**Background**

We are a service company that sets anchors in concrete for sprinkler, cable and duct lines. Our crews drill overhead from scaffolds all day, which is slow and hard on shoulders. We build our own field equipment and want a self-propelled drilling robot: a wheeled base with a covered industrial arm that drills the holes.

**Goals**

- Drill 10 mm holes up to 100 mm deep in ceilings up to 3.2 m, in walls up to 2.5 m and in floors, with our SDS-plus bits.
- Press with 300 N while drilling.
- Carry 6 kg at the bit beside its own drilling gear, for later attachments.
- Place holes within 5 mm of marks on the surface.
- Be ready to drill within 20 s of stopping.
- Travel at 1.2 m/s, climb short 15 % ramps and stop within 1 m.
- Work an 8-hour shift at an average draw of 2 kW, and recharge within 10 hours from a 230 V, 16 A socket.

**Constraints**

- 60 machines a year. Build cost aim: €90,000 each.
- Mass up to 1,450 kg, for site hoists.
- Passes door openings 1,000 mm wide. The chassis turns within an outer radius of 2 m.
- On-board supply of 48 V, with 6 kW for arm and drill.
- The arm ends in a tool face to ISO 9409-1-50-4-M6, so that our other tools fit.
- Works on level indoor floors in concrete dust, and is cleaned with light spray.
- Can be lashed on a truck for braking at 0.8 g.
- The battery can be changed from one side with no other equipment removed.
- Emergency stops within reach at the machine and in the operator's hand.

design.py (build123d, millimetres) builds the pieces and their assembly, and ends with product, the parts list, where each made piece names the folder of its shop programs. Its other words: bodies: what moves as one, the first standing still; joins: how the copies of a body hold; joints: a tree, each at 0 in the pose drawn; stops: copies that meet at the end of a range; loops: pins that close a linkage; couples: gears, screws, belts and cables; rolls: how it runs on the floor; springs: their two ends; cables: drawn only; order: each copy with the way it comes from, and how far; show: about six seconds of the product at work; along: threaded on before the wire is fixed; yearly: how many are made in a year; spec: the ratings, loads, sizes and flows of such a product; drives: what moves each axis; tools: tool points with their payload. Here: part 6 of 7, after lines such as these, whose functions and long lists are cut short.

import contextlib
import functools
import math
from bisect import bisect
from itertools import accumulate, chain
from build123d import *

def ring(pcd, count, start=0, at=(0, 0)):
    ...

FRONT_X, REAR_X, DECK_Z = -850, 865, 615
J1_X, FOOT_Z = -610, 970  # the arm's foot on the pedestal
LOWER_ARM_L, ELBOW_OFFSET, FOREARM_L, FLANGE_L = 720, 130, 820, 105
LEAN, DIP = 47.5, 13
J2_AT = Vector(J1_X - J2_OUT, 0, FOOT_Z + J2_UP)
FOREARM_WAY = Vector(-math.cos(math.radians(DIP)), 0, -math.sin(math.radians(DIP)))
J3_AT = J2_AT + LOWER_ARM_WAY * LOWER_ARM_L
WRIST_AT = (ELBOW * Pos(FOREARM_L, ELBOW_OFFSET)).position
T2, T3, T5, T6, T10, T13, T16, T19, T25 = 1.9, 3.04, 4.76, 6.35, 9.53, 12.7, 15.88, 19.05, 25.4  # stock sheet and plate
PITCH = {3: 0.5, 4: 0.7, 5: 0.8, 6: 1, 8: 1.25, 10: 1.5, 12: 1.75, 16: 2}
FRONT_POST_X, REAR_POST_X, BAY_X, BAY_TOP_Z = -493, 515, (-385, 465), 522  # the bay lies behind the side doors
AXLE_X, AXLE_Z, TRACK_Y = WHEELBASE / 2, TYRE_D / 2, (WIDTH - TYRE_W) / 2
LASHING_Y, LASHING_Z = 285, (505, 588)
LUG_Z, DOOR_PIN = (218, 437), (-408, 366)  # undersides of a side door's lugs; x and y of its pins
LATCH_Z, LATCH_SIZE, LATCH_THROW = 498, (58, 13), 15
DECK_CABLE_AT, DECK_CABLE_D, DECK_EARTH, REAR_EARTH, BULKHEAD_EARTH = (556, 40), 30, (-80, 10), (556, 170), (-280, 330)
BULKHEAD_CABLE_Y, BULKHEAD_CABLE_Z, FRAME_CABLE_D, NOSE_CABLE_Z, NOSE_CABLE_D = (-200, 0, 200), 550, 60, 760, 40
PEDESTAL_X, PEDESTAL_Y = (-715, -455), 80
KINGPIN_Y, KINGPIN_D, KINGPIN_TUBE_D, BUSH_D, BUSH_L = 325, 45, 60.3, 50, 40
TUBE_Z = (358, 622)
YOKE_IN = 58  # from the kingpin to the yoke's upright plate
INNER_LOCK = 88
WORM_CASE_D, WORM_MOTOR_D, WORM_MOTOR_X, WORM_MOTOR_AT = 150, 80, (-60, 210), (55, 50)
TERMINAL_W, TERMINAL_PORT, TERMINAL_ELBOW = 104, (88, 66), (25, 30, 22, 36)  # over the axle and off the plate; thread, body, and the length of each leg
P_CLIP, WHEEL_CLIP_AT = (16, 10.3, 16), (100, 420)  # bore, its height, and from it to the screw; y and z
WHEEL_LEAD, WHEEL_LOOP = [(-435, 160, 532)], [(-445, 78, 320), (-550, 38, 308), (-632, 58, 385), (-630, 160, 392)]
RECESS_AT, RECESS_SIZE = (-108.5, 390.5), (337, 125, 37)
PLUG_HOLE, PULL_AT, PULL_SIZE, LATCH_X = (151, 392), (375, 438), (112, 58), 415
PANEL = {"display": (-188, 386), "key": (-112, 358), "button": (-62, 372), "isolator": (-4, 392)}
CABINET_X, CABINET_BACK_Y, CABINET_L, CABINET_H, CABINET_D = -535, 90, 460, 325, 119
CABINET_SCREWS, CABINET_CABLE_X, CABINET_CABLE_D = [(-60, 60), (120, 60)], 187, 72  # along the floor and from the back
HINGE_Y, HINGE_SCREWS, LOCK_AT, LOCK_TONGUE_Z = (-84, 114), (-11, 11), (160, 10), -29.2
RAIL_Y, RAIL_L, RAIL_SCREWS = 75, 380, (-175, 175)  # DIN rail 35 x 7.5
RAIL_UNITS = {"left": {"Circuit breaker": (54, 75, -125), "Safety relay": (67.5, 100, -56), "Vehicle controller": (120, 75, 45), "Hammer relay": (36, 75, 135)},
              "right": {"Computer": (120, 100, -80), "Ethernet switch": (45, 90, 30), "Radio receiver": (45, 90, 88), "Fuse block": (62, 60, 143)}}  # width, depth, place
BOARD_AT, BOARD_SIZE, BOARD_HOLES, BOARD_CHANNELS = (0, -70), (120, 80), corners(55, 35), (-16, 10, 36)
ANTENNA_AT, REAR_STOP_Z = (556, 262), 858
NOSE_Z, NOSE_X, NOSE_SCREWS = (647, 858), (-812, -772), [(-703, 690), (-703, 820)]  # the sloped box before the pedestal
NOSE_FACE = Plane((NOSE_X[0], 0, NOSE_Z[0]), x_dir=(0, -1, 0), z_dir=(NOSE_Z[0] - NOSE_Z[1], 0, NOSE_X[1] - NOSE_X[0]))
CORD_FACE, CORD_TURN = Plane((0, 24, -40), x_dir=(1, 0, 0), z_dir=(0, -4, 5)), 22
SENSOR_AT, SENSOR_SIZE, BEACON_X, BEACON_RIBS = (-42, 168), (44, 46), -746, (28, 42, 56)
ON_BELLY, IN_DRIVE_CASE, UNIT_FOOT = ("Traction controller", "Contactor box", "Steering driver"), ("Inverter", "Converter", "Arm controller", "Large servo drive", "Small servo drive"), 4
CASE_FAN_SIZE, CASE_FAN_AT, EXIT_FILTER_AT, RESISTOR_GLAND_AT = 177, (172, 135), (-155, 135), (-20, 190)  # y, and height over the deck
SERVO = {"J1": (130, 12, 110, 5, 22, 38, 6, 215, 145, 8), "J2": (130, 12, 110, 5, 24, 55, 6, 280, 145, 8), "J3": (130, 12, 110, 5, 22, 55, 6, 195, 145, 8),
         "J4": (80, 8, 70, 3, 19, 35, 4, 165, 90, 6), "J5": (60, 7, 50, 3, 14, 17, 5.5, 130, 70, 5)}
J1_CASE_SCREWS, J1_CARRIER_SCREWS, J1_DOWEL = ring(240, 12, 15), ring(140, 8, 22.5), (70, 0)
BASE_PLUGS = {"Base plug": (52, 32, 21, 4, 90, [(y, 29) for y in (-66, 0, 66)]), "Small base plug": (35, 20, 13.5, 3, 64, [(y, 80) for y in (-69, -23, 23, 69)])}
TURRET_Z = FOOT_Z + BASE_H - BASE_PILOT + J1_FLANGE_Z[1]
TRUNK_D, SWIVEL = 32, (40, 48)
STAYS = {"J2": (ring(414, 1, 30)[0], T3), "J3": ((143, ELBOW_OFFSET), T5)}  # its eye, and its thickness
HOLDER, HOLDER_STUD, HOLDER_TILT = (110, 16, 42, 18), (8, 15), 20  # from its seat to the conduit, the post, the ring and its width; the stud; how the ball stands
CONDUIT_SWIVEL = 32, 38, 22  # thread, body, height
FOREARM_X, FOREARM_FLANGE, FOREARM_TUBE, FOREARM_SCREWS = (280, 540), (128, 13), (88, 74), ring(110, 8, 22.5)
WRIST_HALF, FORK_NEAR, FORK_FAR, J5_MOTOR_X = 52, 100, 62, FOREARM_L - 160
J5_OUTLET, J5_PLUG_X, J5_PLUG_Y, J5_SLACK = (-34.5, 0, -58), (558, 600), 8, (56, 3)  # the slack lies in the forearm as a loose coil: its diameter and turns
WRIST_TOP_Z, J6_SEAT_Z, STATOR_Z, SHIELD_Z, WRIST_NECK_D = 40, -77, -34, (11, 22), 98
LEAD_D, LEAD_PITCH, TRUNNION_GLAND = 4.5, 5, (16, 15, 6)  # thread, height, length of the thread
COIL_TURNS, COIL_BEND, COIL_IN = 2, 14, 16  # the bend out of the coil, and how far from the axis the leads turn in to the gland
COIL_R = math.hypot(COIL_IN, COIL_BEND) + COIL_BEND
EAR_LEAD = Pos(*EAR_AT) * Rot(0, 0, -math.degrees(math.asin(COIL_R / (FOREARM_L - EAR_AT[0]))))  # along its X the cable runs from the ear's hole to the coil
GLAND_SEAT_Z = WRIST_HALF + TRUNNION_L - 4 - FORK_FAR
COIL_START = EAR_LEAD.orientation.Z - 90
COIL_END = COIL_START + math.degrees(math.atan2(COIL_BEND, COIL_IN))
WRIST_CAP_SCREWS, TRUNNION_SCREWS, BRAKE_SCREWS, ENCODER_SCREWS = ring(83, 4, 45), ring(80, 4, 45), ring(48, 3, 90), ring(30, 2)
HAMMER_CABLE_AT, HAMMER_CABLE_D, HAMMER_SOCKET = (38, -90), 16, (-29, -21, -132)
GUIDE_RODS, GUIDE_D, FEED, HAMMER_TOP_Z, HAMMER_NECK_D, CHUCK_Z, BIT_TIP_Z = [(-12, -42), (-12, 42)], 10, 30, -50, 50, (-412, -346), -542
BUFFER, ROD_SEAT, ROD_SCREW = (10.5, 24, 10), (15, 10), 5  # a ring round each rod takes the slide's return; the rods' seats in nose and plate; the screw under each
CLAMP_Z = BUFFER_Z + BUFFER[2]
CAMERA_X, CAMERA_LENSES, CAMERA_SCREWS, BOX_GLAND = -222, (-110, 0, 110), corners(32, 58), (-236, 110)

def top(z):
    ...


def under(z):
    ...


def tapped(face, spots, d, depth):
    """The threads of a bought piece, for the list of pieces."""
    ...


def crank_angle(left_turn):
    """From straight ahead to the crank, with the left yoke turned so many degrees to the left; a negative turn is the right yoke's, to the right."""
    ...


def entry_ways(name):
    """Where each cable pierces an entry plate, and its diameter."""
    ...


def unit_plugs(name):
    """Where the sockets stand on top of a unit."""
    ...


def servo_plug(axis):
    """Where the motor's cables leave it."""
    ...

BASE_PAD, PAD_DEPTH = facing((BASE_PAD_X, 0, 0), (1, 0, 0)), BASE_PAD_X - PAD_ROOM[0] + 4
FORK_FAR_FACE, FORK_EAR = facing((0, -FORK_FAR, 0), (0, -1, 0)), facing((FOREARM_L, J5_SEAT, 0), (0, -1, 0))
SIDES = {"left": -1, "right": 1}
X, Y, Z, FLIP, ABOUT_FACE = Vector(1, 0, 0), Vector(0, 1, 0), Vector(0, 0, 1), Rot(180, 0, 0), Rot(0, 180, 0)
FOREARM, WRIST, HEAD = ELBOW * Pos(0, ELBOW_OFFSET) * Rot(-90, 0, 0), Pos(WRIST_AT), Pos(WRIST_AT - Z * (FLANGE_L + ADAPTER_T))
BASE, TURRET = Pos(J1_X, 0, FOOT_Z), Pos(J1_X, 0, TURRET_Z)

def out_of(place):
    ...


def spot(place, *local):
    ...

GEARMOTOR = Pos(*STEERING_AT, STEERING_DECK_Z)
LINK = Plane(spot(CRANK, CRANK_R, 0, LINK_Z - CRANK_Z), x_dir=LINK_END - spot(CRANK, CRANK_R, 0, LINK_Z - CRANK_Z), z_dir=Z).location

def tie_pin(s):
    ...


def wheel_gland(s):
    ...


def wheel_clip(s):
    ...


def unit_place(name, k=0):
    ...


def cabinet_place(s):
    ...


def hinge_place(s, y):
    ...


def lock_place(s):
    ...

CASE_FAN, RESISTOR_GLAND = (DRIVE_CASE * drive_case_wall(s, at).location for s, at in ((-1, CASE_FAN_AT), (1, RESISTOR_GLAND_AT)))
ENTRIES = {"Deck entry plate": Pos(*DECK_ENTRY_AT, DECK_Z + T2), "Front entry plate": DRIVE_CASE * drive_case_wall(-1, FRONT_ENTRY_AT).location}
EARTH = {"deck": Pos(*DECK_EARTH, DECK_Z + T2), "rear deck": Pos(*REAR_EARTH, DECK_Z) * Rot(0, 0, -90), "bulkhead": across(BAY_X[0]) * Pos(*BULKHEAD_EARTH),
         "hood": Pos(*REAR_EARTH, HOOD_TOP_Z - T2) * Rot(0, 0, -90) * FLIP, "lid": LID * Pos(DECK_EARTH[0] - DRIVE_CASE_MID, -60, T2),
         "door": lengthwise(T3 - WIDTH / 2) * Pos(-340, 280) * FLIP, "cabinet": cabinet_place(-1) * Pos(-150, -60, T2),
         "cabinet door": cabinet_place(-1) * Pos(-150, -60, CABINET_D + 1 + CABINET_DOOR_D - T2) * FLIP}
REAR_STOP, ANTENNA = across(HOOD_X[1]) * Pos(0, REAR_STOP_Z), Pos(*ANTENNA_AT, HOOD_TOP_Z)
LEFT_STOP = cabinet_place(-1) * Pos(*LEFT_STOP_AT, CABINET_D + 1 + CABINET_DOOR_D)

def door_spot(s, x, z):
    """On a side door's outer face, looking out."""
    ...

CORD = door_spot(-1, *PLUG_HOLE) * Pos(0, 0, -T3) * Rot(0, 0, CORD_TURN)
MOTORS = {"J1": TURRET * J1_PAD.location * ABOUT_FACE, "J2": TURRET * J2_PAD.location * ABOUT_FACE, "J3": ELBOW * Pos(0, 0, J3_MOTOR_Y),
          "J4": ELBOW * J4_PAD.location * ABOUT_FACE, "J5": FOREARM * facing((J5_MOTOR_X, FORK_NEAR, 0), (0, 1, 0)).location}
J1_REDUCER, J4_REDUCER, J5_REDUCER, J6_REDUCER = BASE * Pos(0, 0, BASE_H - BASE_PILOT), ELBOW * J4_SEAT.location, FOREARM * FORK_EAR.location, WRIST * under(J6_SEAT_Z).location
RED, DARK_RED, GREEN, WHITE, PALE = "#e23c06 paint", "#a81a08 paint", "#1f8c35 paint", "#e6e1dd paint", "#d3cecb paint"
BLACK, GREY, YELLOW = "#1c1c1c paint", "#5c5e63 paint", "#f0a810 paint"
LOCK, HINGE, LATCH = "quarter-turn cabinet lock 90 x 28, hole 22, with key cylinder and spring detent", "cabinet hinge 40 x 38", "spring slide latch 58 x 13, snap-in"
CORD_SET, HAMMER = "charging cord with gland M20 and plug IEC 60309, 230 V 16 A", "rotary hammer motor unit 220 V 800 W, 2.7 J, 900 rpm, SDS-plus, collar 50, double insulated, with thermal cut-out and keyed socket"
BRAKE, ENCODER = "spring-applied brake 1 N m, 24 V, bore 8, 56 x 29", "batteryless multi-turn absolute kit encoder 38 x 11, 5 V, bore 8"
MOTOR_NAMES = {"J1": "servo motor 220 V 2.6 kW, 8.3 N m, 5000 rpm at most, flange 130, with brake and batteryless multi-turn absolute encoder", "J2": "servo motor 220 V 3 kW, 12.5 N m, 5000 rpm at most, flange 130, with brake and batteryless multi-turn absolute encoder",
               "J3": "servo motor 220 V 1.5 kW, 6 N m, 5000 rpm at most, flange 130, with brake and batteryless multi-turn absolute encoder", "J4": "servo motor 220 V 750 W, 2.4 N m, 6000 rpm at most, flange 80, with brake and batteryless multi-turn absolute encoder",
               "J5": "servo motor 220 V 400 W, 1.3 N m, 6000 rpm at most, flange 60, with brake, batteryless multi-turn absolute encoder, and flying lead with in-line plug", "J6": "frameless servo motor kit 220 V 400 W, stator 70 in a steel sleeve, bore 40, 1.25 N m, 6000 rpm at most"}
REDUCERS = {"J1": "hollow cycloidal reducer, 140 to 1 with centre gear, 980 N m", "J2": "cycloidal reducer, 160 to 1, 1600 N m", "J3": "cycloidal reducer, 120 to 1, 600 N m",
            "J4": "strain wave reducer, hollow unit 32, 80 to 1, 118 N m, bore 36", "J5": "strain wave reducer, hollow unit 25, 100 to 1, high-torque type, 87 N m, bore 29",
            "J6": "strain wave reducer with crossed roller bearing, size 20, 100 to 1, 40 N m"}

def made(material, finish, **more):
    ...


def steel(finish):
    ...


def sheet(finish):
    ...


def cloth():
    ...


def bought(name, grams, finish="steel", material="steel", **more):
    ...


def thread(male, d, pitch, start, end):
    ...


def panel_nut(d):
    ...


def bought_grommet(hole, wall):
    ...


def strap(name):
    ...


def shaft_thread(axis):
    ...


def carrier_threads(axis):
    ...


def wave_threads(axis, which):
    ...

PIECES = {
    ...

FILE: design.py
    "Resistor gland": bought("cable gland M20 x 1.5, IP68, for a cable of 9", 10, "black plastic", "PA6", threads=[thread(True, 20, 1.5, -10, 0)]),
    "Front box": sheet(RED),
    "Range sensor": bought("obstacle sensor 24 V, snap-in, 44 x 46", 90, "black plastic", "plastic"),
    "Beacon": bought("flashing beacon 24 V 3 W, stem M22", 110, "#e8820c plastic", "plastic", threads=[thread(True, 22, 1.5, -14, 0)]),
    "Cabinet": sheet(WHITE),
    "Lock keeper": steel(WHITE),
    "Clinch nut": {"bought": "CLINCH M4"},
    "Earth stud": bought("weld stud M6 x 12, ISO 13918 PT, steel 4.8, copper plated", 2.3, "copper plated steel", "mild steel S235", threads=[thread(True, 6, 1, 2, 12)]),
    "Earth bolt": bought("serrated hexagon flange bolt M6 x 12, class 8.8, zinc plated, DIN 6921", 7.5, "zinc steel", threads=[thread(True, 6, 1, -2, -12)]),
    "Earth nut": bought("serrated flange nut M6, class 8, zinc plated, DIN 6923", 3.8, "zinc steel", threads=[thread(False, 6, 1, 0, 6)]),
    "Cabinet door": sheet(WHITE),
    "Left cabinet door": sheet(WHITE),
    "Cabinet seal": bought("self-adhesive edge seal, EPDM sponge, as a frame 460 x 290", 22, "#b9b6b2 rubber", "rubber EPDM"),
    "Standoff": {"bought": "STANDOFF M3x10"},
    "Brake board": made("FR4", "green"),
    "DIN rail": bought("DIN rail EN 60715, 35 x 7.5 x 380", 130, "zinc steel"),
    "Safety relay": bought("two-channel safety relay 24 V with monitored reset, 8 instant contacts, a signal contact, and contacts delayed by 0.8 and 1 s", 450, "yellow plastic", "plastic"),
    "Vehicle controller": bought("vehicle controller 24 V, CAN, with tilt sensor", 650, "grey plastic", "plastic"),
    "Circuit breaker": bought("circuit breaker 230 V 32 A with 30 mA residual current trip and contactor", 380, "white plastic", "plastic"),
    "Hammer relay": bought("solid state relay 230 V 10 A, 24 V input, with 6 A fuse and current sensor", 190, "grey plastic", "plastic"),
    "Computer": bought("industrial computer 24 V 40 W", 1300, BLACK, "aluminium"),
    "Ethernet switch": bought("Ethernet switch 24 V, 5 ports", 300, "grey plastic", "plastic"),
    "Radio receiver": bought("safety radio receiver 24 V, CAN, two stop channels, with its hand transmitter", 350, "yellow plastic", "plastic"),
    "Fuse block": bought("fuse block 24 V, 8 ways, 2 to 7.5 A", 160, "grey plastic", "plastic"),
    "Lock body": bought(LOCK, 110, "chrome", "zinc", threads=[thread(True, 22, 1.5, -26, 0)]),
    "Lock spindle": bought(LOCK, 45, "chrome", "zinc", threads=tapped(under(LOCK_TONGUE_Z - 2.5), [(0, 0)], 5, 10)),
    "Lock tongue": bought("lock tongue 62 mm, square 8", 30, "zinc steel"),
    "Hinge leaf": bought(HINGE, 24, BLACK, "zinc"),
    "Hinge wing": bought(HINGE, 20, BLACK, "zinc"),
    "Hood": sheet(RED),
    "Hood corner": sheet(RED),
    "Antenna": bought("dome antenna 2.4 GHz, stem M20, with its lead", 90, "black plastic", "plastic", threads=[thread(True, 20, 1.5, -12, 0)]),
    "Left door": sheet(GREEN),
    "Right door": sheet(GREEN),
    "Door lug": steel(GREEN),
    "Control recess": sheet(GREEN),
    "Cord bracket": sheet(GREEN),
    "Display": bought("battery and hour meter 24 V, panel hole 52", 150, "#2a2a2a plastic", "plastic", threads=[thread(True, 52, 1.5, -36, 0)]),

    "Isolator": bought("battery isolator 48 V, 250 A, panel hole 52", 380, "black plastic", "plastic", threads=[thread(True, 52, 1.5, -46, 0)]),
    "Stop button": bought("mushroom stop switch 24 V, latching, two break contacts, panel hole 22", 70, "red plastic", "plastic", threads=[thread(True, 22, 1.5, -48, 0)]),
    "Key switch": bought("key switch 22 mm, 24 V 6 A, 3 positions, the third with a contact of its own", 75, "black plastic", "plastic", threads=[thread(True, 22, 1.5, -48, 0)]),
    "Enable button": bought("push button 22 mm, 24 V, with boot", 45, "#c9bfae plastic", "plastic", threads=[thread(True, 22, 1.5, -44, 0)]),
    "Charging cord": bought(CORD_SET, 60, "black rubber", "plastic", threads=[thread(True, 20, 1.5, -12, 0)]),
    "Plug grip": bought(CORD_SET, 20, "white plastic", "plastic"),
    "Charging plug": bought(CORD_SET, 120, "#2465d0 plastic", "plastic"),
    "Panel nut M20": panel_nut(20),
    "Panel nut M22": panel_nut(22),
    "Panel nut M32": panel_nut(32),
    "Panel nut M40": panel_nut(40),
    "Panel nut M52": panel_nut(52),
    "Door buffer": bought("rubber buffer 16 x 32", 8, "black rubber", "rubber"),
    "Door pull": bought("recessed pull 112 x 58, snap-in", 35, "black plastic", "PA6"),
    "Latch case": bought(LATCH, 25, "black plastic", "PA6"),
    "Latch bolt": bought(LATCH, 60, "black plastic", "zinc"),
    "Arm base": made("ductile iron", DARK_RED),
    "Base plug": bought("hybrid connector M40, flange 52, coupling nut 46, with its plug, coded for its axis: 4 contacts 630 V 70 A, 4 for the brake, 4 for the encoder", 420, BLACK, "zinc"),
    "Small base plug": bought("hybrid connector M23, flange 35, coupling nut 27, with its plug, coded for its place: 4 contacts 630 V 30 A, 4 for 24 V, 4 for data", 150, BLACK, "zinc"),
    "J1 cable tube": made("steel C45", "steel"),
    "J1 lip seal": bought("rotary shaft seal 50 x 65 x 8, type A, nbr", 16, "black rubber", "rubber NBR"),
    "J1 reducer case": bought(REDUCERS["J1"], 8300),
    "J1 reducer seal": bought(REDUCERS["J1"], 6, "black rubber", "rubber NBR"),
    "J1 reducer carrier": bought(REDUCERS["J1"], 11200, threads=tapped(under(0), J1_CARRIER_SCREWS, 12, 24)),
    "J1 centre gear": bought(REDUCERS["J1"], 1900),
    "J1 input gear": bought(REDUCERS["J1"], 230),
    "Turret": made("ductile iron", DARK_RED),
    "J1 guard band": bought("endless rubber band 32 x 4, 830 round", 130, "black rubber", "rubber EPDM"),
    "Turret apron": steel(DARK_RED),
    "J2 reducer case": bought(REDUCERS["J2"], 7100),
    "J2 reducer seal": bought(REDUCERS["J2"], 6, "black rubber", "rubber NBR"),
    "J2 reducer carrier": bought(REDUCERS["J2"], 17000, threads=carrier_threads("J2")),
    "J2 input gear": bought(REDUCERS["J2"], 400),
    "J3 reducer case": bought(REDUCERS["J3"], 3400),
    "J3 reducer seal": bought(REDUCERS["J3"], 4, "black rubber", "rubber NBR"),
    "J3 reducer carrier": bought(REDUCERS["J3"], 5900, threads=carrier_threads("J3")),
    "J3 input gear": bought(REDUCERS["J3"], 350),
    "J1 motor": bought(MOTOR_NAMES["J1"], 8200, BLACK),
    "J1 encoder": bought(MOTOR_NAMES["J1"], 300, "red plastic", "plastic"),
    "J1 rotor": bought(MOTOR_NAMES["J1"], 3000, threads=shaft_thread("J1")),
    "J2 motor": bought(MOTOR_NAMES["J2"], 11400, BLACK),
    "J2 encoder": bought(MOTOR_NAMES["J2"], 300, "red plastic", "plastic"),
    "J2 rotor": bought(MOTOR_NAMES["J2"], 4300, threads=shaft_thread("J2")),
    "J3 motor": bought(MOTOR_NAMES["J3"], 6400, BLACK),
    "J3 encoder": bought(MOTOR_NAMES["J3"], 300, "red plastic", "plastic"),
    "J3 rotor": bought(MOTOR_NAMES["J3"], 2400, threads=shaft_thread("J3")),
    "J4 motor": bought(MOTOR_NAMES["J4"], 2500, BLACK),
    "J4 encoder": bought(MOTOR_NAMES["J4"], 120, "red plastic", "plastic"),
    "J4 rotor": bought(MOTOR_NAMES["J4"], 950, threads=shaft_thread("J4")),
    "J5 motor": bought(MOTOR_NAMES["J5"], 1250, BLACK),
    "J5 encoder": bought(MOTOR_NAMES["J5"], 70, "red plastic", "plastic"),
    "J5 rotor": bought(MOTOR_NAMES["J5"], 450, threads=shaft_thread("J5")),
    "Lower arm": made("aluminium A356", DARK_RED),
    "Washer M10": {"bought": "ISO7089 M10"},
    "Washer M12": {"bought": "ISO7089 M12"},
    "Thick washer M12": bought("thick washer DIN 7349, 13 x 30 x 6, 200 HV, zinc plated", 27, "zinc steel"),
    "Washer M16": {"bought": "ISO7089 M16"},
    "J2 hub cover": made("aluminium 5052-H32", DARK_RED),
    "J3 hub cover": made("aluminium 5052-H32", DARK_RED),
    "Swivel gland": bought("swivel fitting M40 for 32 mm conduit, IP66", 70, "black plastic", "PA6", threads=[thread(True, SWIVEL[0], 1.5, -10, 0)]),
    "J2 stay": steel("zinc steel"),
    "J2 stay grommet": bought_grommet(TRUNK_D + 4, STAYS["J2"][1]),
    "J3 stay": steel("zinc steel"),
    "J3 stay grommet": bought_grommet(TRUNK_D + 4, STAYS["J3"][1]),
    "Elbow housing": made("aluminium A356", DARK_RED),
    "Conduit bracket": steel("zinc steel"),
    "Conduit swivel": bought("swivel fitting M32 that grips a 24 mm conduit, with a strain relief for its cables, IP66", 45, "black plastic", "PA6", threads=[thread(True, CONDUIT_SWIVEL[0], 1.5, -10, 0)]),
    "Conduit holder": bought("holder for 24 mm conduit: split gripping ball joint on a post 110, stud M8", 85, "black plastic", "aluminium", threads=[thread(True, HOLDER_STUD[0], PITCH[8], -HOLDER_STUD[1], 0)]),
    "J4 lip seal": bought("rotary shaft seal 32 x 47 x 7, type A, nbr", 10, "black rubber", "rubber NBR"),
    "J4 pinion": made("alloy steel 42CrMo4", "steel"),
    "J4 gear": made("alloy steel 42CrMo4", "steel"),
    "Shaft end washer": bought("shaft end washer 5.3 x 24 x 2", 7, "zinc steel"),
    "J4 reducer": bought(REDUCERS["J4"], 3060),
    "J4 reducer output": bought(REDUCERS["J4"], 900, threads=wave_threads("J4", "output")),
    "J4 wave generator": bought(REDUCERS["J4"], 400, threads=wave_threads("J4", "input")),
    "J4 flange": made("aluminium 7075-T6", "aluminium"),
    "J4 cable tube": made("steel C45", "steel"),
    "Forearm": made("aluminium A356", DARK_RED),
    "Wrist fork": made("aluminium A356", DARK_RED),
    "Fork ear": made("aluminium 6061-T6", "aluminium"),
    "Dowel": {"bought": "ISO2338 6x16"},
    "Large dowel": {"bought": "ISO2338 10x24"},
    "Diamond pin": bought("diamond locating pin with shoulder, head 10 x 10, shank 8 n6 x 14, hardened", 10),
    "Small diamond pin": bought("straight diamond locating pin, head 6 x 8, shank 6 p6 x 8, hardened", 2.9),
    "J5 motor plate": steel("zinc steel"),
    "Motor pulley": bought("timing pulley HTD 5M, 24 teeth, 9 wide, bore 14 with keyway", 30, "aluminium", "aluminium"),
    "Reducer pulley": bought("timing pulley HTD 5M, 32 teeth, 9 wide, bore 28 with 6 holes", 42, "aluminium", "aluminium"),
    "Timing belt": bought("timing belt HTD 5M, 9 wide, 460 long", 15, "black rubber", "rubber"),
    "Belt cover": made("PA12", "black plastic"),
    "J5 reducer": bought(REDUCERS["J5"], 1428),
    "J5 reducer output": bought(REDUCERS["J5"], 420, threads=wave_threads("J5", "output")),
    "J5 wave generator": bought(REDUCERS["J5"], 200, threads=wave_threads("J5", "input")),
    "J5 bearing inner ring": {"bought": "BEARING 6005"},
    "J5 bearing outer ring": {"bought": "BEARING 6005"},
    "J5 wave washer": bought("wave washer for a bearing of 47: 41 x 46.6, 3.2 high when free, 130 N at 1.5", 2, "blackened steel", "spring steel"),
    "Wrist body": made("aluminium 6061-T6", "aluminium"),
    "Trunnion": made("steel C45", "blackened steel"),
    "Trunnion gland": bought("brass cable gland M16 x 1.5 with an insert for two cables of 4.5", 20, "nickel", "brass", threads=[thread(True, TRUNNION_GLAND[0], 1.5, -TRUNNION_GLAND[2], 0)]),
    "Loop cover": made("PA12", "black plastic"),
    "J6 reducer": bought(REDUCERS["J6"], 938),
    "J6 reducer output": bought(REDUCERS["J6"], 276, threads=wave_threads("J6", "output")),
    "J6 wave generator": bought(REDUCERS["J6"], 120, threads=wave_threads("J6", "input")),
    "J6 shaft": made("steel C45", "steel"),
    "J6 stator": bought(MOTOR_NAMES["J6"], 161),
    "J6 winding": bought(MOTOR_NAMES["J6"], 55, "copper", "copper"),
    "J6 rotor": bought(MOTOR_NAMES["J6"], 112),
    "J6 bearing shield": made("aluminium 6061-T6", "aluminium"),
    "J6 bearing inner ring": {"bought": "BEARING 6000"},
    "J6 bearing outer ring": {"bought": "BEARING 6000"},
    "J6 wave washer": bought("wave washer for a bearing of 26: 21.4 x 25.6, 2 high when free, 40 N at 1", 0.4, "blackened steel", "spring steel"),
    "J6 brake": bought(BRAKE, 330, "blackened steel", threads=tapped(top(29), ENCODER_SCREWS, 3, 6)),
    "J6 brake disc": bought(BRAKE, 30),
    "J6 encoder": bought(ENCODER, 22, "black plastic", "plastic"),
    "J6 code disc": bought(ENCODER, 6, "aluminium", "aluminium"),
    "J6 cap": made("aluminium 6061-T6", "aluminium"),
    "Tool flange": made("steel C45", "blackened steel"),
    "Tool adapter": made("aluminium 7075-T6", "aluminium"),
    "Head plate": made("aluminium 6061-T6", PALE),
    "Bump stop": bought("rubber pad 20 x 4", 2, "black rubber", "rubber"),
    "Head nose": made("aluminium 6061-T6", "#8d8567 paint"),
    "Neck wiper": bought("dust wiper 48 x 58 x 12 for turning and sliding, dry-running lip, in a steel case", 24, "black rubber", "rubber NBR"),
    "Guide rod": bought("hardened and ground shaft 10 h6, cut to 294, one end tapped M5", 179, threads=tapped(under(0), [(0, 0)], ROD_SCREW, 15)),
    "Return buffer": bought("polyurethane buffer ring 10.5 x 24 x 10, 95 Shore A", 4.4, "black rubber", "rubber"),
    "Hammer clamp": made("aluminium 6061-T6", "aluminium"),
    "Ball bush": bought("linear ball bush 10 x 19 x 55, long, 588 N", 62),
    "Spring seat": made("steel C45", "blackened steel"),
    "Rotary hammer": bought(HAMMER, 2700, "#27455c plastic", "aluminium"),
    "Chuck": bought(HAMMER, 300, "black plastic"),
    "Drill bit": bought("SDS-plus hammer drill bit 10 x 185, carbide tip", 85, "#6e6a64 steel"),
    "Feed spring": made("spring steel", "steel"),
    "Head side": made("aluminium 5052-H32", PALE),
    "Far head side": made("aluminium 5052-H32", PALE),
    "Filter fan": bought("filter fan 24 V 9 W, 60 x 60, snap-in, 45 m3/h through its mat", 130, "black plastic", "plastic"),
    "Head back": made("aluminium 5052-H32", PALE),
    "Head front": made("aluminium 6061-T6", PALE),
    "Head post": made("aluminium 6061-T6", "aluminium"),
    "Feed sensor": bought("inductive position sensor 24 V, range 40, 70 x 21 x 14", 45, "black plastic", "plastic"),
    "Eye bolt": bought("eye bolt DIN580 M8, 140 kg, stainless A2", 47, "stainless steel", threads=[thread(True, 8, 1.25, -13, 0)]),
    "Nut M8": {"bought": "ISO4032 M8"},
    "Camera hood": made("aluminium 5052-H32", PALE),
    "Camera back": made("aluminium 5052-H32", PALE),
    "Camera beam": made("aluminium 6061-T6", "aluminium"),
    "Junction box": bought("junction box 24 V 4 A, 3 sockets M8, 100 x 30 x 18, IP67", 70, "black plastic", "plastic"),
    "Camera floor": made("aluminium 5052-H32", "#8f8b88 paint"),
    "Camera lid": made("aluminium 5052-H32", "#8f8b88 paint"),
    "Camera post": made("aluminium 6061-T6", PALE),
    "Camera": bought("3D camera 24 V 25 W, IP65, sockets M12 for supply and Ethernet", 1900, BLACK, "aluminium", threads=tapped(under(0), CAMERA_SCREWS, 5, 10)),
    "Conduit gland": bought("swivel gland M32 that grips a 24 mm conduit, 45 degree elbow, with keyed hybrid plug: 230 V 10 A, 24 V 4 A, feed signal and Ethernet", 75, "black plastic", "PA6", threads=[thread(True, 32, 1.5, -10, 0)]),
    "Skirt strap": strap("Skirt"),
    "Shoulder strap": strap("Shoulder"),
    "J2 strap": strap("J2"),
    "J3 strap": strap("J3"),
    "Elbow strap": strap("Elbow"),
    "Forearm strap": strap("Forearm"),
    "Wrist strap": strap("Wrist"),
    "Skirt cuff": cloth(),
    "Left skirt": cloth(),
    "Right skirt": cloth(),
    "Shoulder gusset": cloth(),
    "Shoulder panel": cloth(),
    "Waist panel": cloth(),
    "J2 cuff": cloth(),
    "J3 cuff": cloth(),
    "Inner sleeve panel": cloth(),
    "Outer sleeve panel": cloth(),
    "Elbow cuff": cloth(),
    "Left elbow panel": cloth(),
    "Right elbow panel": cloth(),
    "Shoulder collar": cloth(),
    "J2 collar": cloth(),
    "Elbow collar": cloth(),
    "J3 collar": cloth(),
    "Forearm cuff": cloth(),
    "Left forearm panel": cloth(),
    "Right forearm panel": cloth(),
    "Wrist cuff": cloth(),
    "Wrist band": cloth(),
    "Left wrist panel": cloth(),
    "Right wrist panel": cloth(),
    "Wrist flap": cloth(),
    "Shoulder screw": bought("shoulder screw 10 x 16, M8, ISO 7379, 12.9", 24, "blackened steel", threads=[thread(True, 8, 1.25, -2.8, -13)]),
    "Deck grommet": bought_grommet(DECK_CABLE_D, T13),
    "Frame grommet": bought_grommet(FRAME_CABLE_D, T13),
    "Pedestal grommet": bought_grommet(NOSE_CABLE_D, T13),
    "Cabinet grommet": bought_grommet(CABINET_CABLE_D, T2 + T13),
    "Long grommet": bought_grommet(HAMMER_CABLE_D, T10),
    "Short grommet": bought_grommet(HAMMER_CABLE_D, T2),
    "Button screw M3x16": {"bought": "ISO7380 M3x16"},
    "Button screw M4x6": {"bought": "ISO7380 M4x6"},
    "Button screw M4x8": {"bought": "ISO7380 M4x8"},
    "Button screw M4x12": {"bought": "ISO7380 M4x12"},
    "Button screw M5x8": {"bought": "ISO7380 M5x8"},
    "Button screw M5x12": {"bought": "ISO7380 M5x12"},
    "Button screw M5x16": {"bought": "ISO7380 M5x16"},
    "Button screw M6x12": {"bought": "ISO7380 M6x12"},
    "Button screw M6x16": {"bought": "ISO7380 M6x16"},
    "Cap screw M3x6": {"bought": "ISO4762 M3x6"},
    "Cap screw M3x10": {"bought": "ISO4762 M3x10"},
    "Cap screw M3x16": {"bought": "ISO4762 M3x16"},
    "Cap screw M3x35": {"bought": "ISO4762 M3x35"},
    "Cap screw M4x10": {"bought": "ISO4762 M4x10"},
    "Cap screw M4x12": {"bought": "ISO4762 M4x12"},
    "Cap screw M4x16": {"bought": "ISO4762 M4x16"},
    "Cap screw M4x35": {"bought": "ISO4762 M4x35"},
    "Cap screw M5x12": {"bought": "ISO4762 M5x12"},
    "Cap screw M5x16": {"bought": "ISO4762 M5x16"},
    "Cap screw M5x20": {"bought": "ISO4762 M5x20"},
    "Cap screw M5x55": {"bought": "ISO4762 M5x55"},
    "Cap screw M6x16": {"bought": "ISO4762 M6x16"},
    "Cap screw M6x20": {"bought": "ISO4762 M6x20"},
    "Cap screw M6x25": {"bought": "ISO4762 M6x25"},
    "Cap screw M6x35": {"bought": "ISO4762 M6x35"},
    "Cap screw M8x20": {"bought": "ISO4762 M8x20"},
    "Cap screw M8x25": {"bought": "ISO4762 M8x25"},
    "Cap screw M8x30": {"bought": "ISO4762 M8x30"},
    "Cap screw M8x35": {"bought": "ISO4762 M8x35"},
    "Cap screw M8x40": {"bought": "ISO4762 M8x40"},
    "Cap screw M10x25": {"bought": "ISO4762 M10x25"},
    "Cap screw M10x30": {"bought": "ISO4762 M10x30"},
    "Cap screw M10x35": {"bought": "ISO4762 M10x35"},
    "Cap screw M10x40": {"bought": "ISO4762 M10x40"},
    "Cap screw M10x45": {"bought": "ISO4762 M10x45"},
    "Cap screw M12x30": {"bought": "ISO4762 M12x30"},
    "Cap screw M12x40": {"bought": "ISO4762 M12x40"},
    "Cap screw M12x45": {"bought": "ISO4762 M12x45"},
    "Cap screw M16x45": {"bought": "ISO4762 M16x45"},
    "Countersunk screw M6x16": {"bought": "ISO10642 M6x16"},
    "Countersunk screw M10x30": {"bought": "ISO10642 M10x30"},
    "Hexagon screw M12x25": {"bought": "ISO4017 M12x25"},
    "Hexagon screw M16x25": {"bought": "ISO4017 M16x25"},
    "Set screw M5x10": {"bought": "ISO4026 M5x10"},
    "Set screw M8x10": {"bought": "ISO4026 M8x10"},
}


# ---------------------------------------------------------------- joints and drives
def joint(name, on, moves, at, axis, span=None, kind="hinge", **more):
    return {"name": name, "type": kind, "on": on, "moves": moves, "at": tuple(at), "axis": tuple(axis), **({"range": span} if span else {}), **more}


def rotor(name, on, place):
    return joint(name, on, name, place.position, out_of(place))


def geared(follows, drive, ratio, first, second):
    return {"follows": follows, "drive": drive, "ratio": ratio, "between": [f"{first}-1", f"{second}-1"], "unit": True}


def drive(name, fixed, moving, rated, peak, speed, brake=True):
    return {"joint": name, "by": [fixed, moving], "rated": rated, "peak": peak, "speed": speed, "brake": brake}


STEERING_RANGE = [round(crank_angle(turn) - crank_angle(0), 1) for turn in (-INNER_LOCK, INNER_LOCK)]
JOINTS = [
    joint("J1", "chassis", "turret", BASE.position, Z, [-160, 160]),
    joint("J2", "turret", "lower arm", J2_AT, Y, [-130 - LEAN, 60 - LEAN]),  # from 130 forward of upright to 60 back
    joint("J3", "lower arm", "elbow", J3_AT, Y, [LEAN + DIP - 75, LEAN + DIP + 195]),  # from 75 under square to 195 over it
    joint("J4", "elbow", "forearm", WRIST_AT, FOREARM_WAY, [-185, 185]),
    joint("J5", "forearm", "wrist", WRIST_AT, Y, [90 - DIP - 120, 90 - DIP + 120]),  # 120 each way from straight
    joint("J6", "wrist", "head", WRIST_AT, -Z, [-180, 180]),  # one whole turn, as the head's conduit allows; the bare arm has two
    joint("feed", "head", "slide", spot(HEAD, *GUIDE_RODS[0], CLAMP_Z), Z, [0, FEED], "slide"),
    joint("spindle", "slide", "chuck", spot(HEAD, 0, 0, CHUCK_Z[1]), -Z),
    rotor("J1 centre gear", "turret", J1_REDUCER), rotor("J1 rotor", "turret", MOTORS["J1"]), rotor("J2 rotor", "turret", MOTORS["J2"]), rotor("J3 rotor", "elbow", MOTORS["J3"]),
    rotor("J4 input", "elbow", J4_REDUCER), rotor("J4 rotor", "elbow", MOTORS["J4"]), rotor("J5 input", "forearm", J5_REDUCER), rotor("J5 rotor", "forearm", MOTORS["J5"]),
    rotor("J6 rotor", "wrist", J6_REDUCER),
    joint("steering", "chassis", "crank", GEARMOTOR.position, Z, STEERING_RANGE),
    joint("link", "crank", "link", LINK.position, Z)]
for n, (side, s) in enumerate(SIDES.items(), 1):
    JOINTS += [
        joint(f"{side} kingpin", "chassis", f"{side} yoke", (-AXLE_X, s * KINGPIN_Y, TUBE_Z[0]), Z),  # the linkage gives it 88 as the inner wheel, 65 as the outer
        joint(f"{side} drive", f"{side} yoke", f"{side} front wheel", (-AXLE_X, s * TRACK_Y, AXLE_Z), -Y),
        joint(f"{side} rear wheel", "chassis", f"{side} rear wheel", (AXLE_X, s * TRACK_Y, AXLE_Z), -Y),
        joint(f"{side} ring", "chassis", f"{side} ring", (FRONT_X - 8.5, s * LASHING_Y, sum(LASHING_Z) / 2), Y, [0, 180], holds_by="hand"),
        joint(f"{side} door", "chassis", f"{side} door", (DOOR_PIN[0], s * DOOR_PIN[1], LUG_Z[0]), Z * s, [0, 90], holds_by="hand", after={f"{side} latch": LATCH_THROW}),
        joint(f"{side} latch", f"{side} door", f"{side} latch", spot(door_spot(s, LATCH_X, LATCH_Z), 0, 0, -14), -X, [0, LATCH_THROW], "slide", holds_by="hand"),  # its own spring shuts it
        joint(f"{side} cabinet door", "chassis", f"{side} cabinet door", spot(hinge_place(s, HINGE_Y[0]), 0, 0, 5.5), -Z, [0, 90], holds_by="hand", after={f"{side} lock": 90}),
        joint(f"{side} lock", f"{side} cabinet door", f"{side} lock", lock_place(s).position, Y * -s, [0, 90], holds_by=[f"Lock body-{n}", f"Lock spindle-{n}"])]
JOINTS.append(joint("tie bar", "left yoke", "tie bar", tie_pin(-1).position, Z))

# ---------------------------------------------------------------- electrics but for the conduits
# 48 V, 250 A (70 mm2): battery (fused) -> isolator -> contactor and branch fuses -> traction controller and inverter (140 A each, 50 mm2), steering driver (20 A).
#   The vehicle controller lets it travel only with the arm folded and braked, so the two heavy branches never draw together.
#   The converter (12 A) has a fuse ahead of the contactor. The charger alone takes 230 V, 16 A from the cord in the left door, and gives the battery 60 A.
#   Its interlock contact opens while the cord is live, and is wired to the traction controller's inhibit input: the wheels then stay braked.
# 220 V, 27 A: inverter -> circuit breaker and contactor -> the six servo drives, and through its own fuse and relay the hammer (4 A).
#   The drives share one DC bus, so a braking axis feeds the others; the rest goes to the braking resistor.
#   Torque and speed are each axis's own limits. The arm controller plans every move to 5 kW in all, and to 1,400 N m of tilt from acceleration beside the arm's weight.
# 24 V, 20 A: converter -> fuse block -> safety relay and the two brake boards (7.5 A), computer and switch (5 A), vehicle controller, radio receiver,
#   arm controller with the drive case's fan (2 A each), key switch for the brake release (3 A), and the head (3 A): camera, fan and feed sensor draw 1.4 A from its junction box.
# J1, J2, J3: large drives 1 to 3 (45 A peak), plugs M40; J4, J5, J6: small drives 1 to 3 (15 A peak), plugs M23. One hybrid cable to each motor holds
#   its phases, earth, brake and encoder. The left brake board releases the brakes of J1 to J3 (1 A each), the right one those of J4 to J6.
#   The fourth M23 plug serves the head. Each plug has its own coding.
# Wheel motors with their brakes and encoders: traction controller. Steering motor and its position sensor: steering driver. Feed sensor: arm controller.
# Three stops open both channels of the safety relay: in the left cabinet's door, at the rear of the hood, and on the radio's hand transmitter, which also stops it out of range.
#   Stop category 1. Its instant contacts lie in the enables of traction controller and steering driver, in the stop input of the servo drives, and in the lead
#   that takes the vehicle controller's command to the hammer relay: hammer and steering drop out, and wheels and arm brake on a ramp at once (0.61 m from full speed, 196 N m a wheel).
#   After 0.8 s the brakes close, and after 1 s safe torque off and both contactors follow. Nothing starts again until the enable button resets the relay.
#   To free someone, the key switch's third position passes the brake release's own branch to both brake boards, past the safety relay, and makes their release buttons live.
# Key switch, meter, obstacle sensor, beacon, radio commands, the hammer's command and the safety relay's signal contact: vehicle controller.
# Earth: the frame is bonded to charger and inverter, and hood, drive case and its lid, left door, left cabinet and its door to the frame. The arm is earthed through its cables.
# The heavy 48 V leads are single cores, plus and minus. Every other cable holds all its cores, return and earth among them
CABLES, TAKEN = [], {}
BAY_LANE, MAIN_LANE, CASE_LANE, CABINET_LANE = 562, 578, 872, 700
MAIN_LEAD, BRANCH_LEAD = 17, 15
HINGE_LOOP = BAY_X[0] + 32, (-315, -245), 80  # the left door's leads hang in a loop, so that it opens fully: its x, the y of its legs, and its drop
HOOD_LOOP = 250, (690, 760)  # the hood's leads lie in a loop, so that it can be drawn back and lifted 200 to free them: the y of its end, and the heights of its legs
ARM_CABLES = {"J1": 13, "J2": 13, "J3": 11, "J4": 8, "J5": 7, "J6": 7, "hammer": 7, "camera": 6, "24 V": 4.5}
HEAD_CABLES, LOOP_Y = ("hammer", "camera", "24 V"), 345


def run(bend, *route):
    """From corner to corner with round bends: body, place and way of each point. A body's name in the route holds for the corners after it."""
    corners_on, link = [], "chassis"
    for entry in route:
        if isinstance(entry, str):
            link = entry
        elif not corners_on or (Vector(entry) - corners_on[-1][1]).length > bend / 8:
            corners_on.append((link, Vector(entry)))
    points, last, through = [p for _, p in corners_on], len(corners_on) - 1, []
    for k, (link, p) in enumerate(corners_on):
        legs = [(points[j] - p, 0.9 if j in (0, last) else 0.5) for j in (k - 1, k + 1) if 0 <= j <= last]
        reach = min(bend, *(leg.length * share for leg, share in legs)) if 0 < k < last else 0
        through += [(link, p + leg.normalized() * reach, leg.normalized() * sense) for (leg, _), sense in zip(legs, (-1, 1) if k else (1,))]
    return through


def lay(d, points, finish="black rubber"):
    through = []
    for link, at, way in points:
        if not through or math.dist(at, through[-1][1]) > d / 2:
            through.append([link, [round(v, 1) for v in at], [round(v, 3) for v in way]])
    CABLES.append({"d": d, "finish": finish, "through": through})


def cable(d, *route, finish="black rubber"):
    lay(d, run(max(4 * d, 40), *route), finish)


def bundle(names, radius):
    """The places of these arm cables, side by side round a circle."""
    sizes = [ARM_CABLES[name] for name in names]
    return {name: ring(2 * radius, 1, 360 * (way - d / 2) / sum(sizes))[0] for name, d, way in zip(names, sizes, accumulate(sizes))}


def within(conduit, at):
    """The points of a cable that keeps this place in a conduit's bore."""
    last, points = conduit[0][2], []
    offset = Plane((0, 0, 0), z_dir=last).from_local_coords((*at, 0))
    for link, p, way in conduit:
        offset, last = offset - (last + way) * (offset.dot(way) / (1 + last.dot(way))), way
        points.append((link, p + offset, way))
    return points


def traced(link, curve, count):
    """The points of a cable along a curve, which gives a place for 0 to 1."""
    return [(link, curve(k / count), (curve((k + 0.001) / count) - curve((k - 0.001) / count)).normalized()) for k in range(count + 1)]


def hanging(links, start, points, end, step=85):
    """The points of a cable that hangs from one grip to the next, each a place and a way. Its stretches go with these bodies in turn."""
    line = Edge.make_spline([start[0], *points, end[0]], [start[1], end[1]], scale=False)
    count = round(line.length / step)
    return [(links[k * len(links) // (count + 1)], line @ (k / count), line % (k / count)) for k in range(count + 1)]


def threaded(d, route, *stages):
    """A cable that runs free along a route, and then through each stage: its points in a conduit, and the route after it."""
    points = []
    for inside, after in stages:
        (first, start, way_in), (last, end, way_out) = inside[0], inside[-1]
        points += run(4 * d, *route, first, start - way_in * 60, start)[:-1] + inside[:-1]
        route = [last, end, end + way_out * 3.4 * d, *after]
    lay(d, points + run(4 * d, *route))


def beside(hole):
    """The next free place in a hole that several cables share."""
    k = TAKEN[hole] = TAKEN.get(hole, -1) + 1
    return ring(11.5 * math.sqrt(k), 1, 137.5 * k)[0]


def up_through(x, y, z):
    u, v = beside((x, y))
    return [(x + u, y + v, BAY_LANE + u / 2), (x + u, y + v, z + u / 2)]


def forward_through(y, wall=BAY_X[0]):
    u, v = beside((wall, y, BULKHEAD_CABLE_Z))
    return [(wall + x, y + u, BULKHEAD_CABLE_Z + v) for x in (70, -60)]


def socket(name, n, k=0, lane=None, pole=0):
    """From a unit's socket up to the lane over it. pole: 1 and -1 for two leads side by side."""
    x, y, z = spot(unit_place(name, k), *unit_plugs(name)[n]) + Vector(pole, pole) * 5.5
    return [(x, y, z), (x, y, lane or (CASE_LANE if name in IN_DRIVE_CASE else BAY_LANE))]


def from_charger(n, y, pole=0):
    """From one of its sockets forward through the rear bulkhead."""
    end = spot(unit_place("Charger"), *unit_plugs("Charger")[n]) + Y * 4.5 * pole
    hole = forward_through(y, BAY_X[1])
    return [end, end + X * 45, (end.X + 45, *hole[0][1:]), hole[1]]


def earth(name):
    """From the terminal under an earth bolt or nut, along the sheet and away from it."""
    return [spot(EARTH[name], *at) for at in ((8, 0, 2.5), (30, 0, 2.5), (45, 0, 30))]


def terminal(side, name, along=0, edge=-1):
    """From a terminal in a cabinet down to the lane over its floor."""
    x, y = (RAIL_UNITS[side][name][2], RAIL_Y - 58) if name in RAIL_UNITS[side] else (BOARD_AT[0], BOARD_AT[1] + 32 * edge)
    end = spot(cabinet_place(SIDES[side]), x + along, y, 50 if name in RAIL_UNITS[side] else 12)
    return [end, (end.X, SIDES[side] * (CABINET_BACK_Y + 50), CABINET_LANE - 15 * (name not in RAIL_UNITS[side]))]


def from_cabinet(side, name, along=0, edge=-1):
    return terminal(side, name, along, edge) + up_through(CABINET_X + CABINET_CABLE_X, SIDES[side] * (CABINET_BACK_Y + 60), CABINET_LANE)[::-1]


def from_door(end, z):
    """Along the left door to a loop at its hinge."""
    x, (outer, inner), drop = HINGE_LOOP
    return ["left door", end, (end.X, -265, end.Z), (end.X - 60, -265, z), (x, outer, z), "chassis", (x, outer, z - drop), (x, inner, z - drop), (x, inner, BAY_LANE)]


def panel_back(key, depth):
    return spot(door_spot(-1, *PANEL[key]), 0, 0, -RECESS_SIZE[2] - depth)


def way_in(plate, d):
    """The next free way for such a cable in an entry plate."""
    k = TAKEN[plate, d] = TAKEN.get((plate, d), -1) + 1
    return spot(ENTRIES[plate], *[way for way in entry_ways(plate) if way[2] == d][k][:2])


def to_drives(d, route, name, n, k=0, pole=0):
    """A cable from the bay up into the drive case, to a unit's socket."""
    x, y, _ = way_in("Deck entry plate", d)
    cable(d, *route, (x, y, BAY_LANE - 16), (x, y, CASE_LANE), *socket(name, n, k, pole=pole)[::-1])


def hood_loop(x, y):
    """Behind the drive case: out, away from the braking resistor, and back to this y."""
    end, (low, high) = HOOD_LOOP
    return [(x, end, low), (x, end, high), (x, y, high)]


def to_rear_deck():
    """Past the drive case, and up behind it."""
    behind = forward_through(0, BAY_X[1])[::-1]
    return [behind[0], (BAY_X[1] + 30, *behind[1][1:]), *up_through(*DECK_CABLE_AT, HOOD_LOOP[1][0])]


def to_base_plug(name, y, z):
    """Up under the skirt, from this place behind the pedestal."""
    plug, k, (u, v) = plug_of(name)
    *_, length, places = BASE_PLUGS[plug]
    end, x = spot(BASE * BASE_PAD.location, places[k][0] + u, places[k][1] + v, length), -312 if plug == "Base plug" else -292
    return [(x, y, z), (x, end.Y, end.Z), end]


def from_drives(d, route, name):
    """A cable out through the front of the drive case, to a base plug."""
    x, y, z = way_in("Front entry plate", d)
    cable(d, *route, (x + 64, y, CASE_LANE), (x + 64, y, z), *to_base_plug(name, y, z))


def through_pedestal(route, name):
    """A cable from a cabinet to the head's base plug."""
    inside = up_through(J1_X, 0, NOSE_CABLE_Z)
    cable(ARM_CABLES[name], *route, *forward_through(0), *inside, (PEDESTAL_X[1] + 50, *inside[1][1:]), *to_base_plug(name, 76, NOSE_CABLE_Z + 70))


def plug_of(name):
    """The base plug of an arm cable, and its place in it."""
    k = min(list(ARM_CABLES).index(name), 6)
    return ("Base plug", k, (0, 0)) if k < 3 else ("Small base plug", k - 3, bundle(HEAD_CABLES, 4.3).get(name, (0, 0)))


def wire_power():
    for s, unit in ((1, "Battery"), (-1, "Contactor box")):  # from the isolator's two studs, round the door's hinge
        stud = panel_back("isolator", 46 + MAIN_LEAD / 2) + Z * 12 * s
        hinge = Vector(BAY_X[0] + 70 + 12 * s, -270, stud.Z)
        cable(MAIN_LEAD, "left door", stud, hinge, "chassis", (hinge.X, hinge.Y, MAIN_LANE), *socket(unit, 0, lane=MAIN_LANE)[::-1])
    cable(MAIN_LEAD, *socket("Battery", 1, lane=MAIN_LANE), *socket("Contactor box", 1, lane=MAIN_LANE)[::-1])
    for pole in (1, -1):
        cable(BRANCH_LEAD, *socket("Contactor box", 2, lane=348, pole=pole), *socket("Traction controller", 3, lane=348, pole=pole)[::-1])
        to_drives(BRANCH_LEAD, socket("Contactor box", 2, pole=pole), "Inverter", 3, pole=pole)
        cable(9, *from_charger(2, 0, pole), *socket("Battery", 3, pole=pole)[::-1])
    cable(7, *socket("Contactor box", 3, lane=320), *socket("Steering driver", 0, lane=320)[::-1])
    to_drives(7, socket("Contactor box", 3), "Converter", 3)
    cable(9, *from_door(spot(CORD * CORD_FACE.location, 0, 0, -12), 490), *from_charger(0, -200)[::-1])
    to_drives(12, from_cabinet("left", "Circuit breaker", -4), "Large servo drive", 3)
    to_drives(12, from_cabinet("left", "Circuit breaker", -16), "Inverter", 0)
    cable(5, *terminal("left", "Circuit breaker", 8), *terminal("left", "Hammer relay")[::-1])
    through_pedestal(from_cabinet("left", "Hammer relay", 10), "hammer")
    gland = [spot(RESISTOR_GLAND, 0, 0, z) for z in (55, -50)]
    lay(9, run(32, *socket("Braking resistor", 1, lane=gland[0].Z), *gland, (gland[1].X, gland[1].Y, CASE_LANE), *socket("Large servo drive", 2, 2)[::-1]))
    # The fuse block's feed, and its seven branches
    to_drives(9, from_cabinet("right", "Fuse block", 24), "Converter", 0)
    cable(7, *from_cabinet("right", "Fuse block", 15), *from_cabinet("left", "Safety relay", -27)[::-1])
    cable(5, *from_cabinet("right", "Fuse block", 8), *from_cabinet("left", "Vehicle controller", -43)[::-1])
    to_drives(6, from_cabinet("right", "Fuse block", 2), "Arm controller", 2)
    cable(5, *from_door(panel_back("key", 48), 335), *from_cabinet("right", "Fuse block", -4)[::-1])  # the brake release
    through_pedestal(from_cabinet("right", "Fuse block", -10), "24 V")
    for along, unit, end in ((-17, "Computer", -18), (-24, "Radio receiver", -15)):
        cable(5, *terminal("right", "Fuse block", along), *terminal("right", unit, end)[::-1])
    cable(5, *terminal("right", "Computer", -30), *terminal("right", "Ethernet switch", 14)[::-1])
    fan = spot(CASE_FAN, -CASE_FAN_SIZE / 2, -60, -70)
    cable(4, *socket("Arm controller", 2), (fan.X, fan.Y - 40, CASE_LANE), fan - Y * 40, fan)  # on the arm controller's fuse


def wire_stops():
    relay = lambda along: from_cabinet("left", "Safety relay", along)
    # Inputs: the three stops, and the reset
    cable(5, "left cabinet door", *(spot(LEFT_STOP, 0, y, -38) for y in (-11, -40)), "chassis", spot(LEFT_STOP, 0, -140, -45), *terminal("left", "Safety relay", -23)[::-1])
    stop = spot(REAR_STOP, 0, -11, -38)
    cable(5, *relay(-19), *to_rear_deck(), *hood_loop(stop.X, stop.Y), stop)
    cable(5, *from_cabinet("right", "Radio receiver", 5), *relay(-15)[::-1])
    cable(5, *from_door(panel_back("button", 44), 370), *relay(-11)[::-1])
    # Instant contacts: travel, steering, the arm's drives and the hammer
    cable(5, *relay(-7), *socket("Traction controller", 2)[::-1])
    cable(5, *relay(-3), *socket("Steering driver", 2)[::-1])
    to_drives(5, relay(1), "Large servo drive", 2)
    # Delayed contacts: the brake boards and the contactors
    cable(5, *relay(5), *from_cabinet("right", "Brake board", -45)[::-1])
    cable(5, *relay(9), *socket("Contactor box", 1)[::-1])
    for along, unit, end in ((13, "Brake board", -45), (17, "Circuit breaker", 20), (22, "Hammer relay", -10), (27, "Vehicle controller", 50)):
        cable(5, *terminal("left", "Safety relay", along), *terminal("left", unit, end)[::-1])
    for n, side in enumerate(SIDES):
        drives = ("Large servo drive", "Small servo drive")[n]
        cable(5, *from_door(panel_back("key", 48), 345), *from_cabinet(side, "Brake board", -42, 1)[::-1])
        to_drives(5, from_cabinet(side, "Brake board", 42, 1), drives, 2, 1)
        for k, along in enumerate(BOARD_CHANNELS):  # each brake's pair joins its motor's cable at the drive
            to_drives(4, from_cabinet(side, "Brake board", along + 2.5), drives, 0, k)

def wire_chassis():
    for n, (side, s) in enumerate(SIDES.items()):
        clip, (_, _, high, long) = spot(wheel_clip(s), -P_CLIP[2], 0, P_CLIP[1]), TERMINAL_ELBOW
        lead, loop = ([(x, s * y, z) for x, y, z in points] for points in (WHEEL_LEAD, WHEEL_LOOP))
        way, mouth = forward_through(s * 200), spot(wheel_gland(s), long, 0, high)
        hole = Vector(BAY_X[0] + 12, *way[1][1:])
        loop = [("chassis", clip + Z * 10, -Z), *hanging(("chassis", f"{side} yoke"), (clip - Z * 7, -Z), loop, (mouth, -Z), 70), (f"{side} yoke", mouth - Z * 20, -Z)]
        lay(P_CLIP[0], loop)
        lay(14, run(56, *socket("Traction controller", n), way[0], hole)[:-1] + hanging(("chassis",), (hole, -X), lead, loop[0][1:], 45)[:-1] + loop)
        box = Vector(-AXLE_X, s * (KINGPIN_Y - YOKE_IN - T16 - 74), AXLE_Z)
        cable(14, f"{side} yoke", box + Z * 85, box + Z * 60)  # from the terminal box into the motor
    cable(8, *socket("Steering driver", 3), *forward_through(0), *(spot(GEARMOTOR, WORM_MOTOR_X[1] + x, *WORM_MOTOR_AT) for x in (45, 0)))
    for key, depth, along, z in (("key", 48, -50, 355), ("display", 36, -20, 400)):
        cable(5, *from_door(panel_back(key, depth), z), *from_cabinet("left", "Vehicle controller", along)[::-1])
    cable(5, *from_cabinet("right", "Radio receiver", 15), *to_rear_deck(), *hood_loop(ANTENNA_AT[0] + 4, 120), spot(ANTENNA, 4, 120 - ANTENNA_AT[1], -70),
          *(spot(ANTENNA, 0, 0, z) for z in (-70, -12)))
    cable(5, *from_cabinet("right", "Radio receiver", -5), *from_cabinet("left", "Vehicle controller", 22)[::-1])
    cable(5, *from_cabinet("left", "Vehicle controller", 30), *socket("Traction controller", 2)[::-1])
    cable(5, *from_cabinet("left", "Vehicle controller", 38), *from_cabinet("right", "Computer", 10)[::-1])
    cable(5, *socket("Traction controller", 2, lane=330), *socket("Steering driver", 1, lane=330)[::-1])
    cable(5, *from_charger(3, 200), *socket("Traction controller", 2)[::-1])  # the drive-away interlock
    for along, end, behind in ((0, spot(NOSE_FACE.location, -SENSOR_AT[0], SENSOR_AT[1], -36), (-726, 42, 805)), (15, (BEACON_X, 0, NOSE_Z[1] - 14), (BEACON_X, 0, NOSE_CABLE_Z))):
        cable(5, *from_cabinet("left", "Vehicle controller", along), *forward_through(0), *up_through(J1_X, 0, NOSE_CABLE_Z), (-728, along / 2, NOSE_CABLE_Z), behind, end)
    cable(5, *terminal("right", "Computer", 30), *terminal("right", "Ethernet switch", -14)[::-1])
    through_pedestal(from_cabinet("right", "Ethernet switch", -5), "camera")
    to_drives(6, from_cabinet("right", "Ethernet switch", 5), "Arm controller", 3)
    from_drives(4, socket("Arm controller", 0), "24 V")  # the feed sensor's signal
    drives = [(name, k) for name in ("Large servo drive", "Small servo drive") for k in range(3)]
    for n, (name, k) in enumerate(drives):
        following = drives[n + 1] if n < 5 else ("Arm controller", 0)
        from_drives(ARM_CABLES[f"J{n + 1}"], socket(name, 0, k), f"J{n + 1}")
        cable(6, *socket(name, 1, k), *socket(following[0], 1, following[1])[::-1])  # EtherCAT, stop inputs and the brakes' release contacts
        if n < 5:
            cable(12, *socket(name, 3, k), *socket(following[0], 3, following[1])[::-1])


def wire_earth():
    wire = functools.partial(cable, 4, finish="green rubber")
    deck, bulkhead, hinge = earth("deck")[::-1], earth("bulkhead")[::-1], spot(cabinet_place(-1), 30 - CABINET_L / 2, -120, 95)
    wire("left door", *earth("door"), "chassis", (BAY_X[0] + 50, -330, 400), *bulkhead)
    wire(*from_charger(1, -200), (BAY_X[0] + 35, -240, BAY_LANE), *bulkhead)
    wire("left cabinet door", *earth("cabinet door"), "chassis", hinge, *earth("cabinet")[::-1])
    wire(*earth("cabinet"), *up_through(CABINET_X + CABINET_CABLE_X, -CABINET_BACK_Y - 60, CABINET_LANE - 15)[::-1], (BAY_X[0] + 35, -235, 480), *bulkhead)
    wire(*earth("rear deck"), (REAR_EARTH[0] + 15, 80, HOOD_LOOP[1][0]), *hood_loop(REAR_EARTH[0] + 15, 80), *earth("hood")[::-1])
    wire(*earth("lid"), (-120, 10, 760), *deck)
    wire(*socket("Inverter", 1), (-10, 20, CASE_LANE), *deck)


def into_motor(axis):
    """Along the motor from its flange, into an angled plug."""
    (_, y, z), a = servo_plug(axis), SERVO[axis][0]
    return [spot(MOTORS[axis], 0.17 * a, y - 9, z + 0.1 * a + lead) for lead in (3.5 * ARM_CABLES[axis], 0)]


def from_base_plug(name):
    """Up through the tube in J1, where the cables twist over their length."""
    plug, k, (u, v) = plug_of(name)
    y, z = BASE_PLUGS[plug][5][k]
    start, (dx, dy) = spot(BASE * BASE_PAD.location, y + u, z + v, 16), bundle(ARM_CABLES, 14)[name]
    return [start, (J1_X + 100, start.Y, start.Z), (J1_X + dx, dy, start.Z), "turret", (J1_X + dx, dy, TURRET_Z + 45)]


def j5_slack(t):
    """Pulled straight, it lets J5's plug come out through the motor's hole."""
    d, turns = J5_SLACK
    y, z = ring(d * math.tanh(3 * math.sin(math.pi * t) ** 2), 1, 360 * turns * t)[0]
    return spot(FOREARM, FOREARM_X[0] + 10 + (FOREARM_X[1] - FOREARM_X[0] - 10) * t, y + 5, z)


def j6_lead(k):
    """One of the two leads from J6's plug: round the trunnion, in to its gland, and through it."""
    ear = FOREARM * FORK_FAR_FACE.location
    mouth, bend = GLAND_SEAT_Z + TRUNNION_GLAND[1], COIL_IN + (k - 0.5) * LEAD_PITCH
    high, rise, end = mouth + bend, 2 * LEAD_PITCH * COIL_TURNS, ear * Pos(FOREARM_L, 0) * Rot(0, 0, COIL_END)
    coil = traced("forearm", lambda t: spot(ear, *ring(2 * COIL_R, 1, COIL_START + 360 * COIL_TURNS * t, (FOREARM_L, 0))[0], high - rise * (1 - t)), 8 * COIL_TURNS)
    turn_in = traced("wrist", lambda t: spot(end, *ring(2 * COIL_BEND, 1, 90 - (90 + COIL_END - COIL_START) * (1 - t), (COIL_IN, -COIL_BEND))[0], high), 3)
    turn_down = traced("wrist", lambda t: spot(end, COIL_IN - bend * math.sin(t * math.pi / 2), 0, mouth + bend * math.cos(t * math.pi / 2)), 2)
    plug = ("forearm", spot(ear * EAR_LEAD, 85, 0, T16 + P_CLIP[1] + (k - 0.5) * LEAD_PITCH), Plane(ear * EAR_LEAD).x_dir)
    inside = run(4 * LEAD_D, "wrist", turn_down[-1][1], spot(end, COIL_IN - bend, 0, 44 - FORK_FAR), spot(WRIST, (0.5 - k) * LEAD_PITCH, 29, STATOR_Z + 25 + 4 * k))
    return [plug, *coil[:-1], *turn_in[:-1], *turn_down[:-1], *inside]
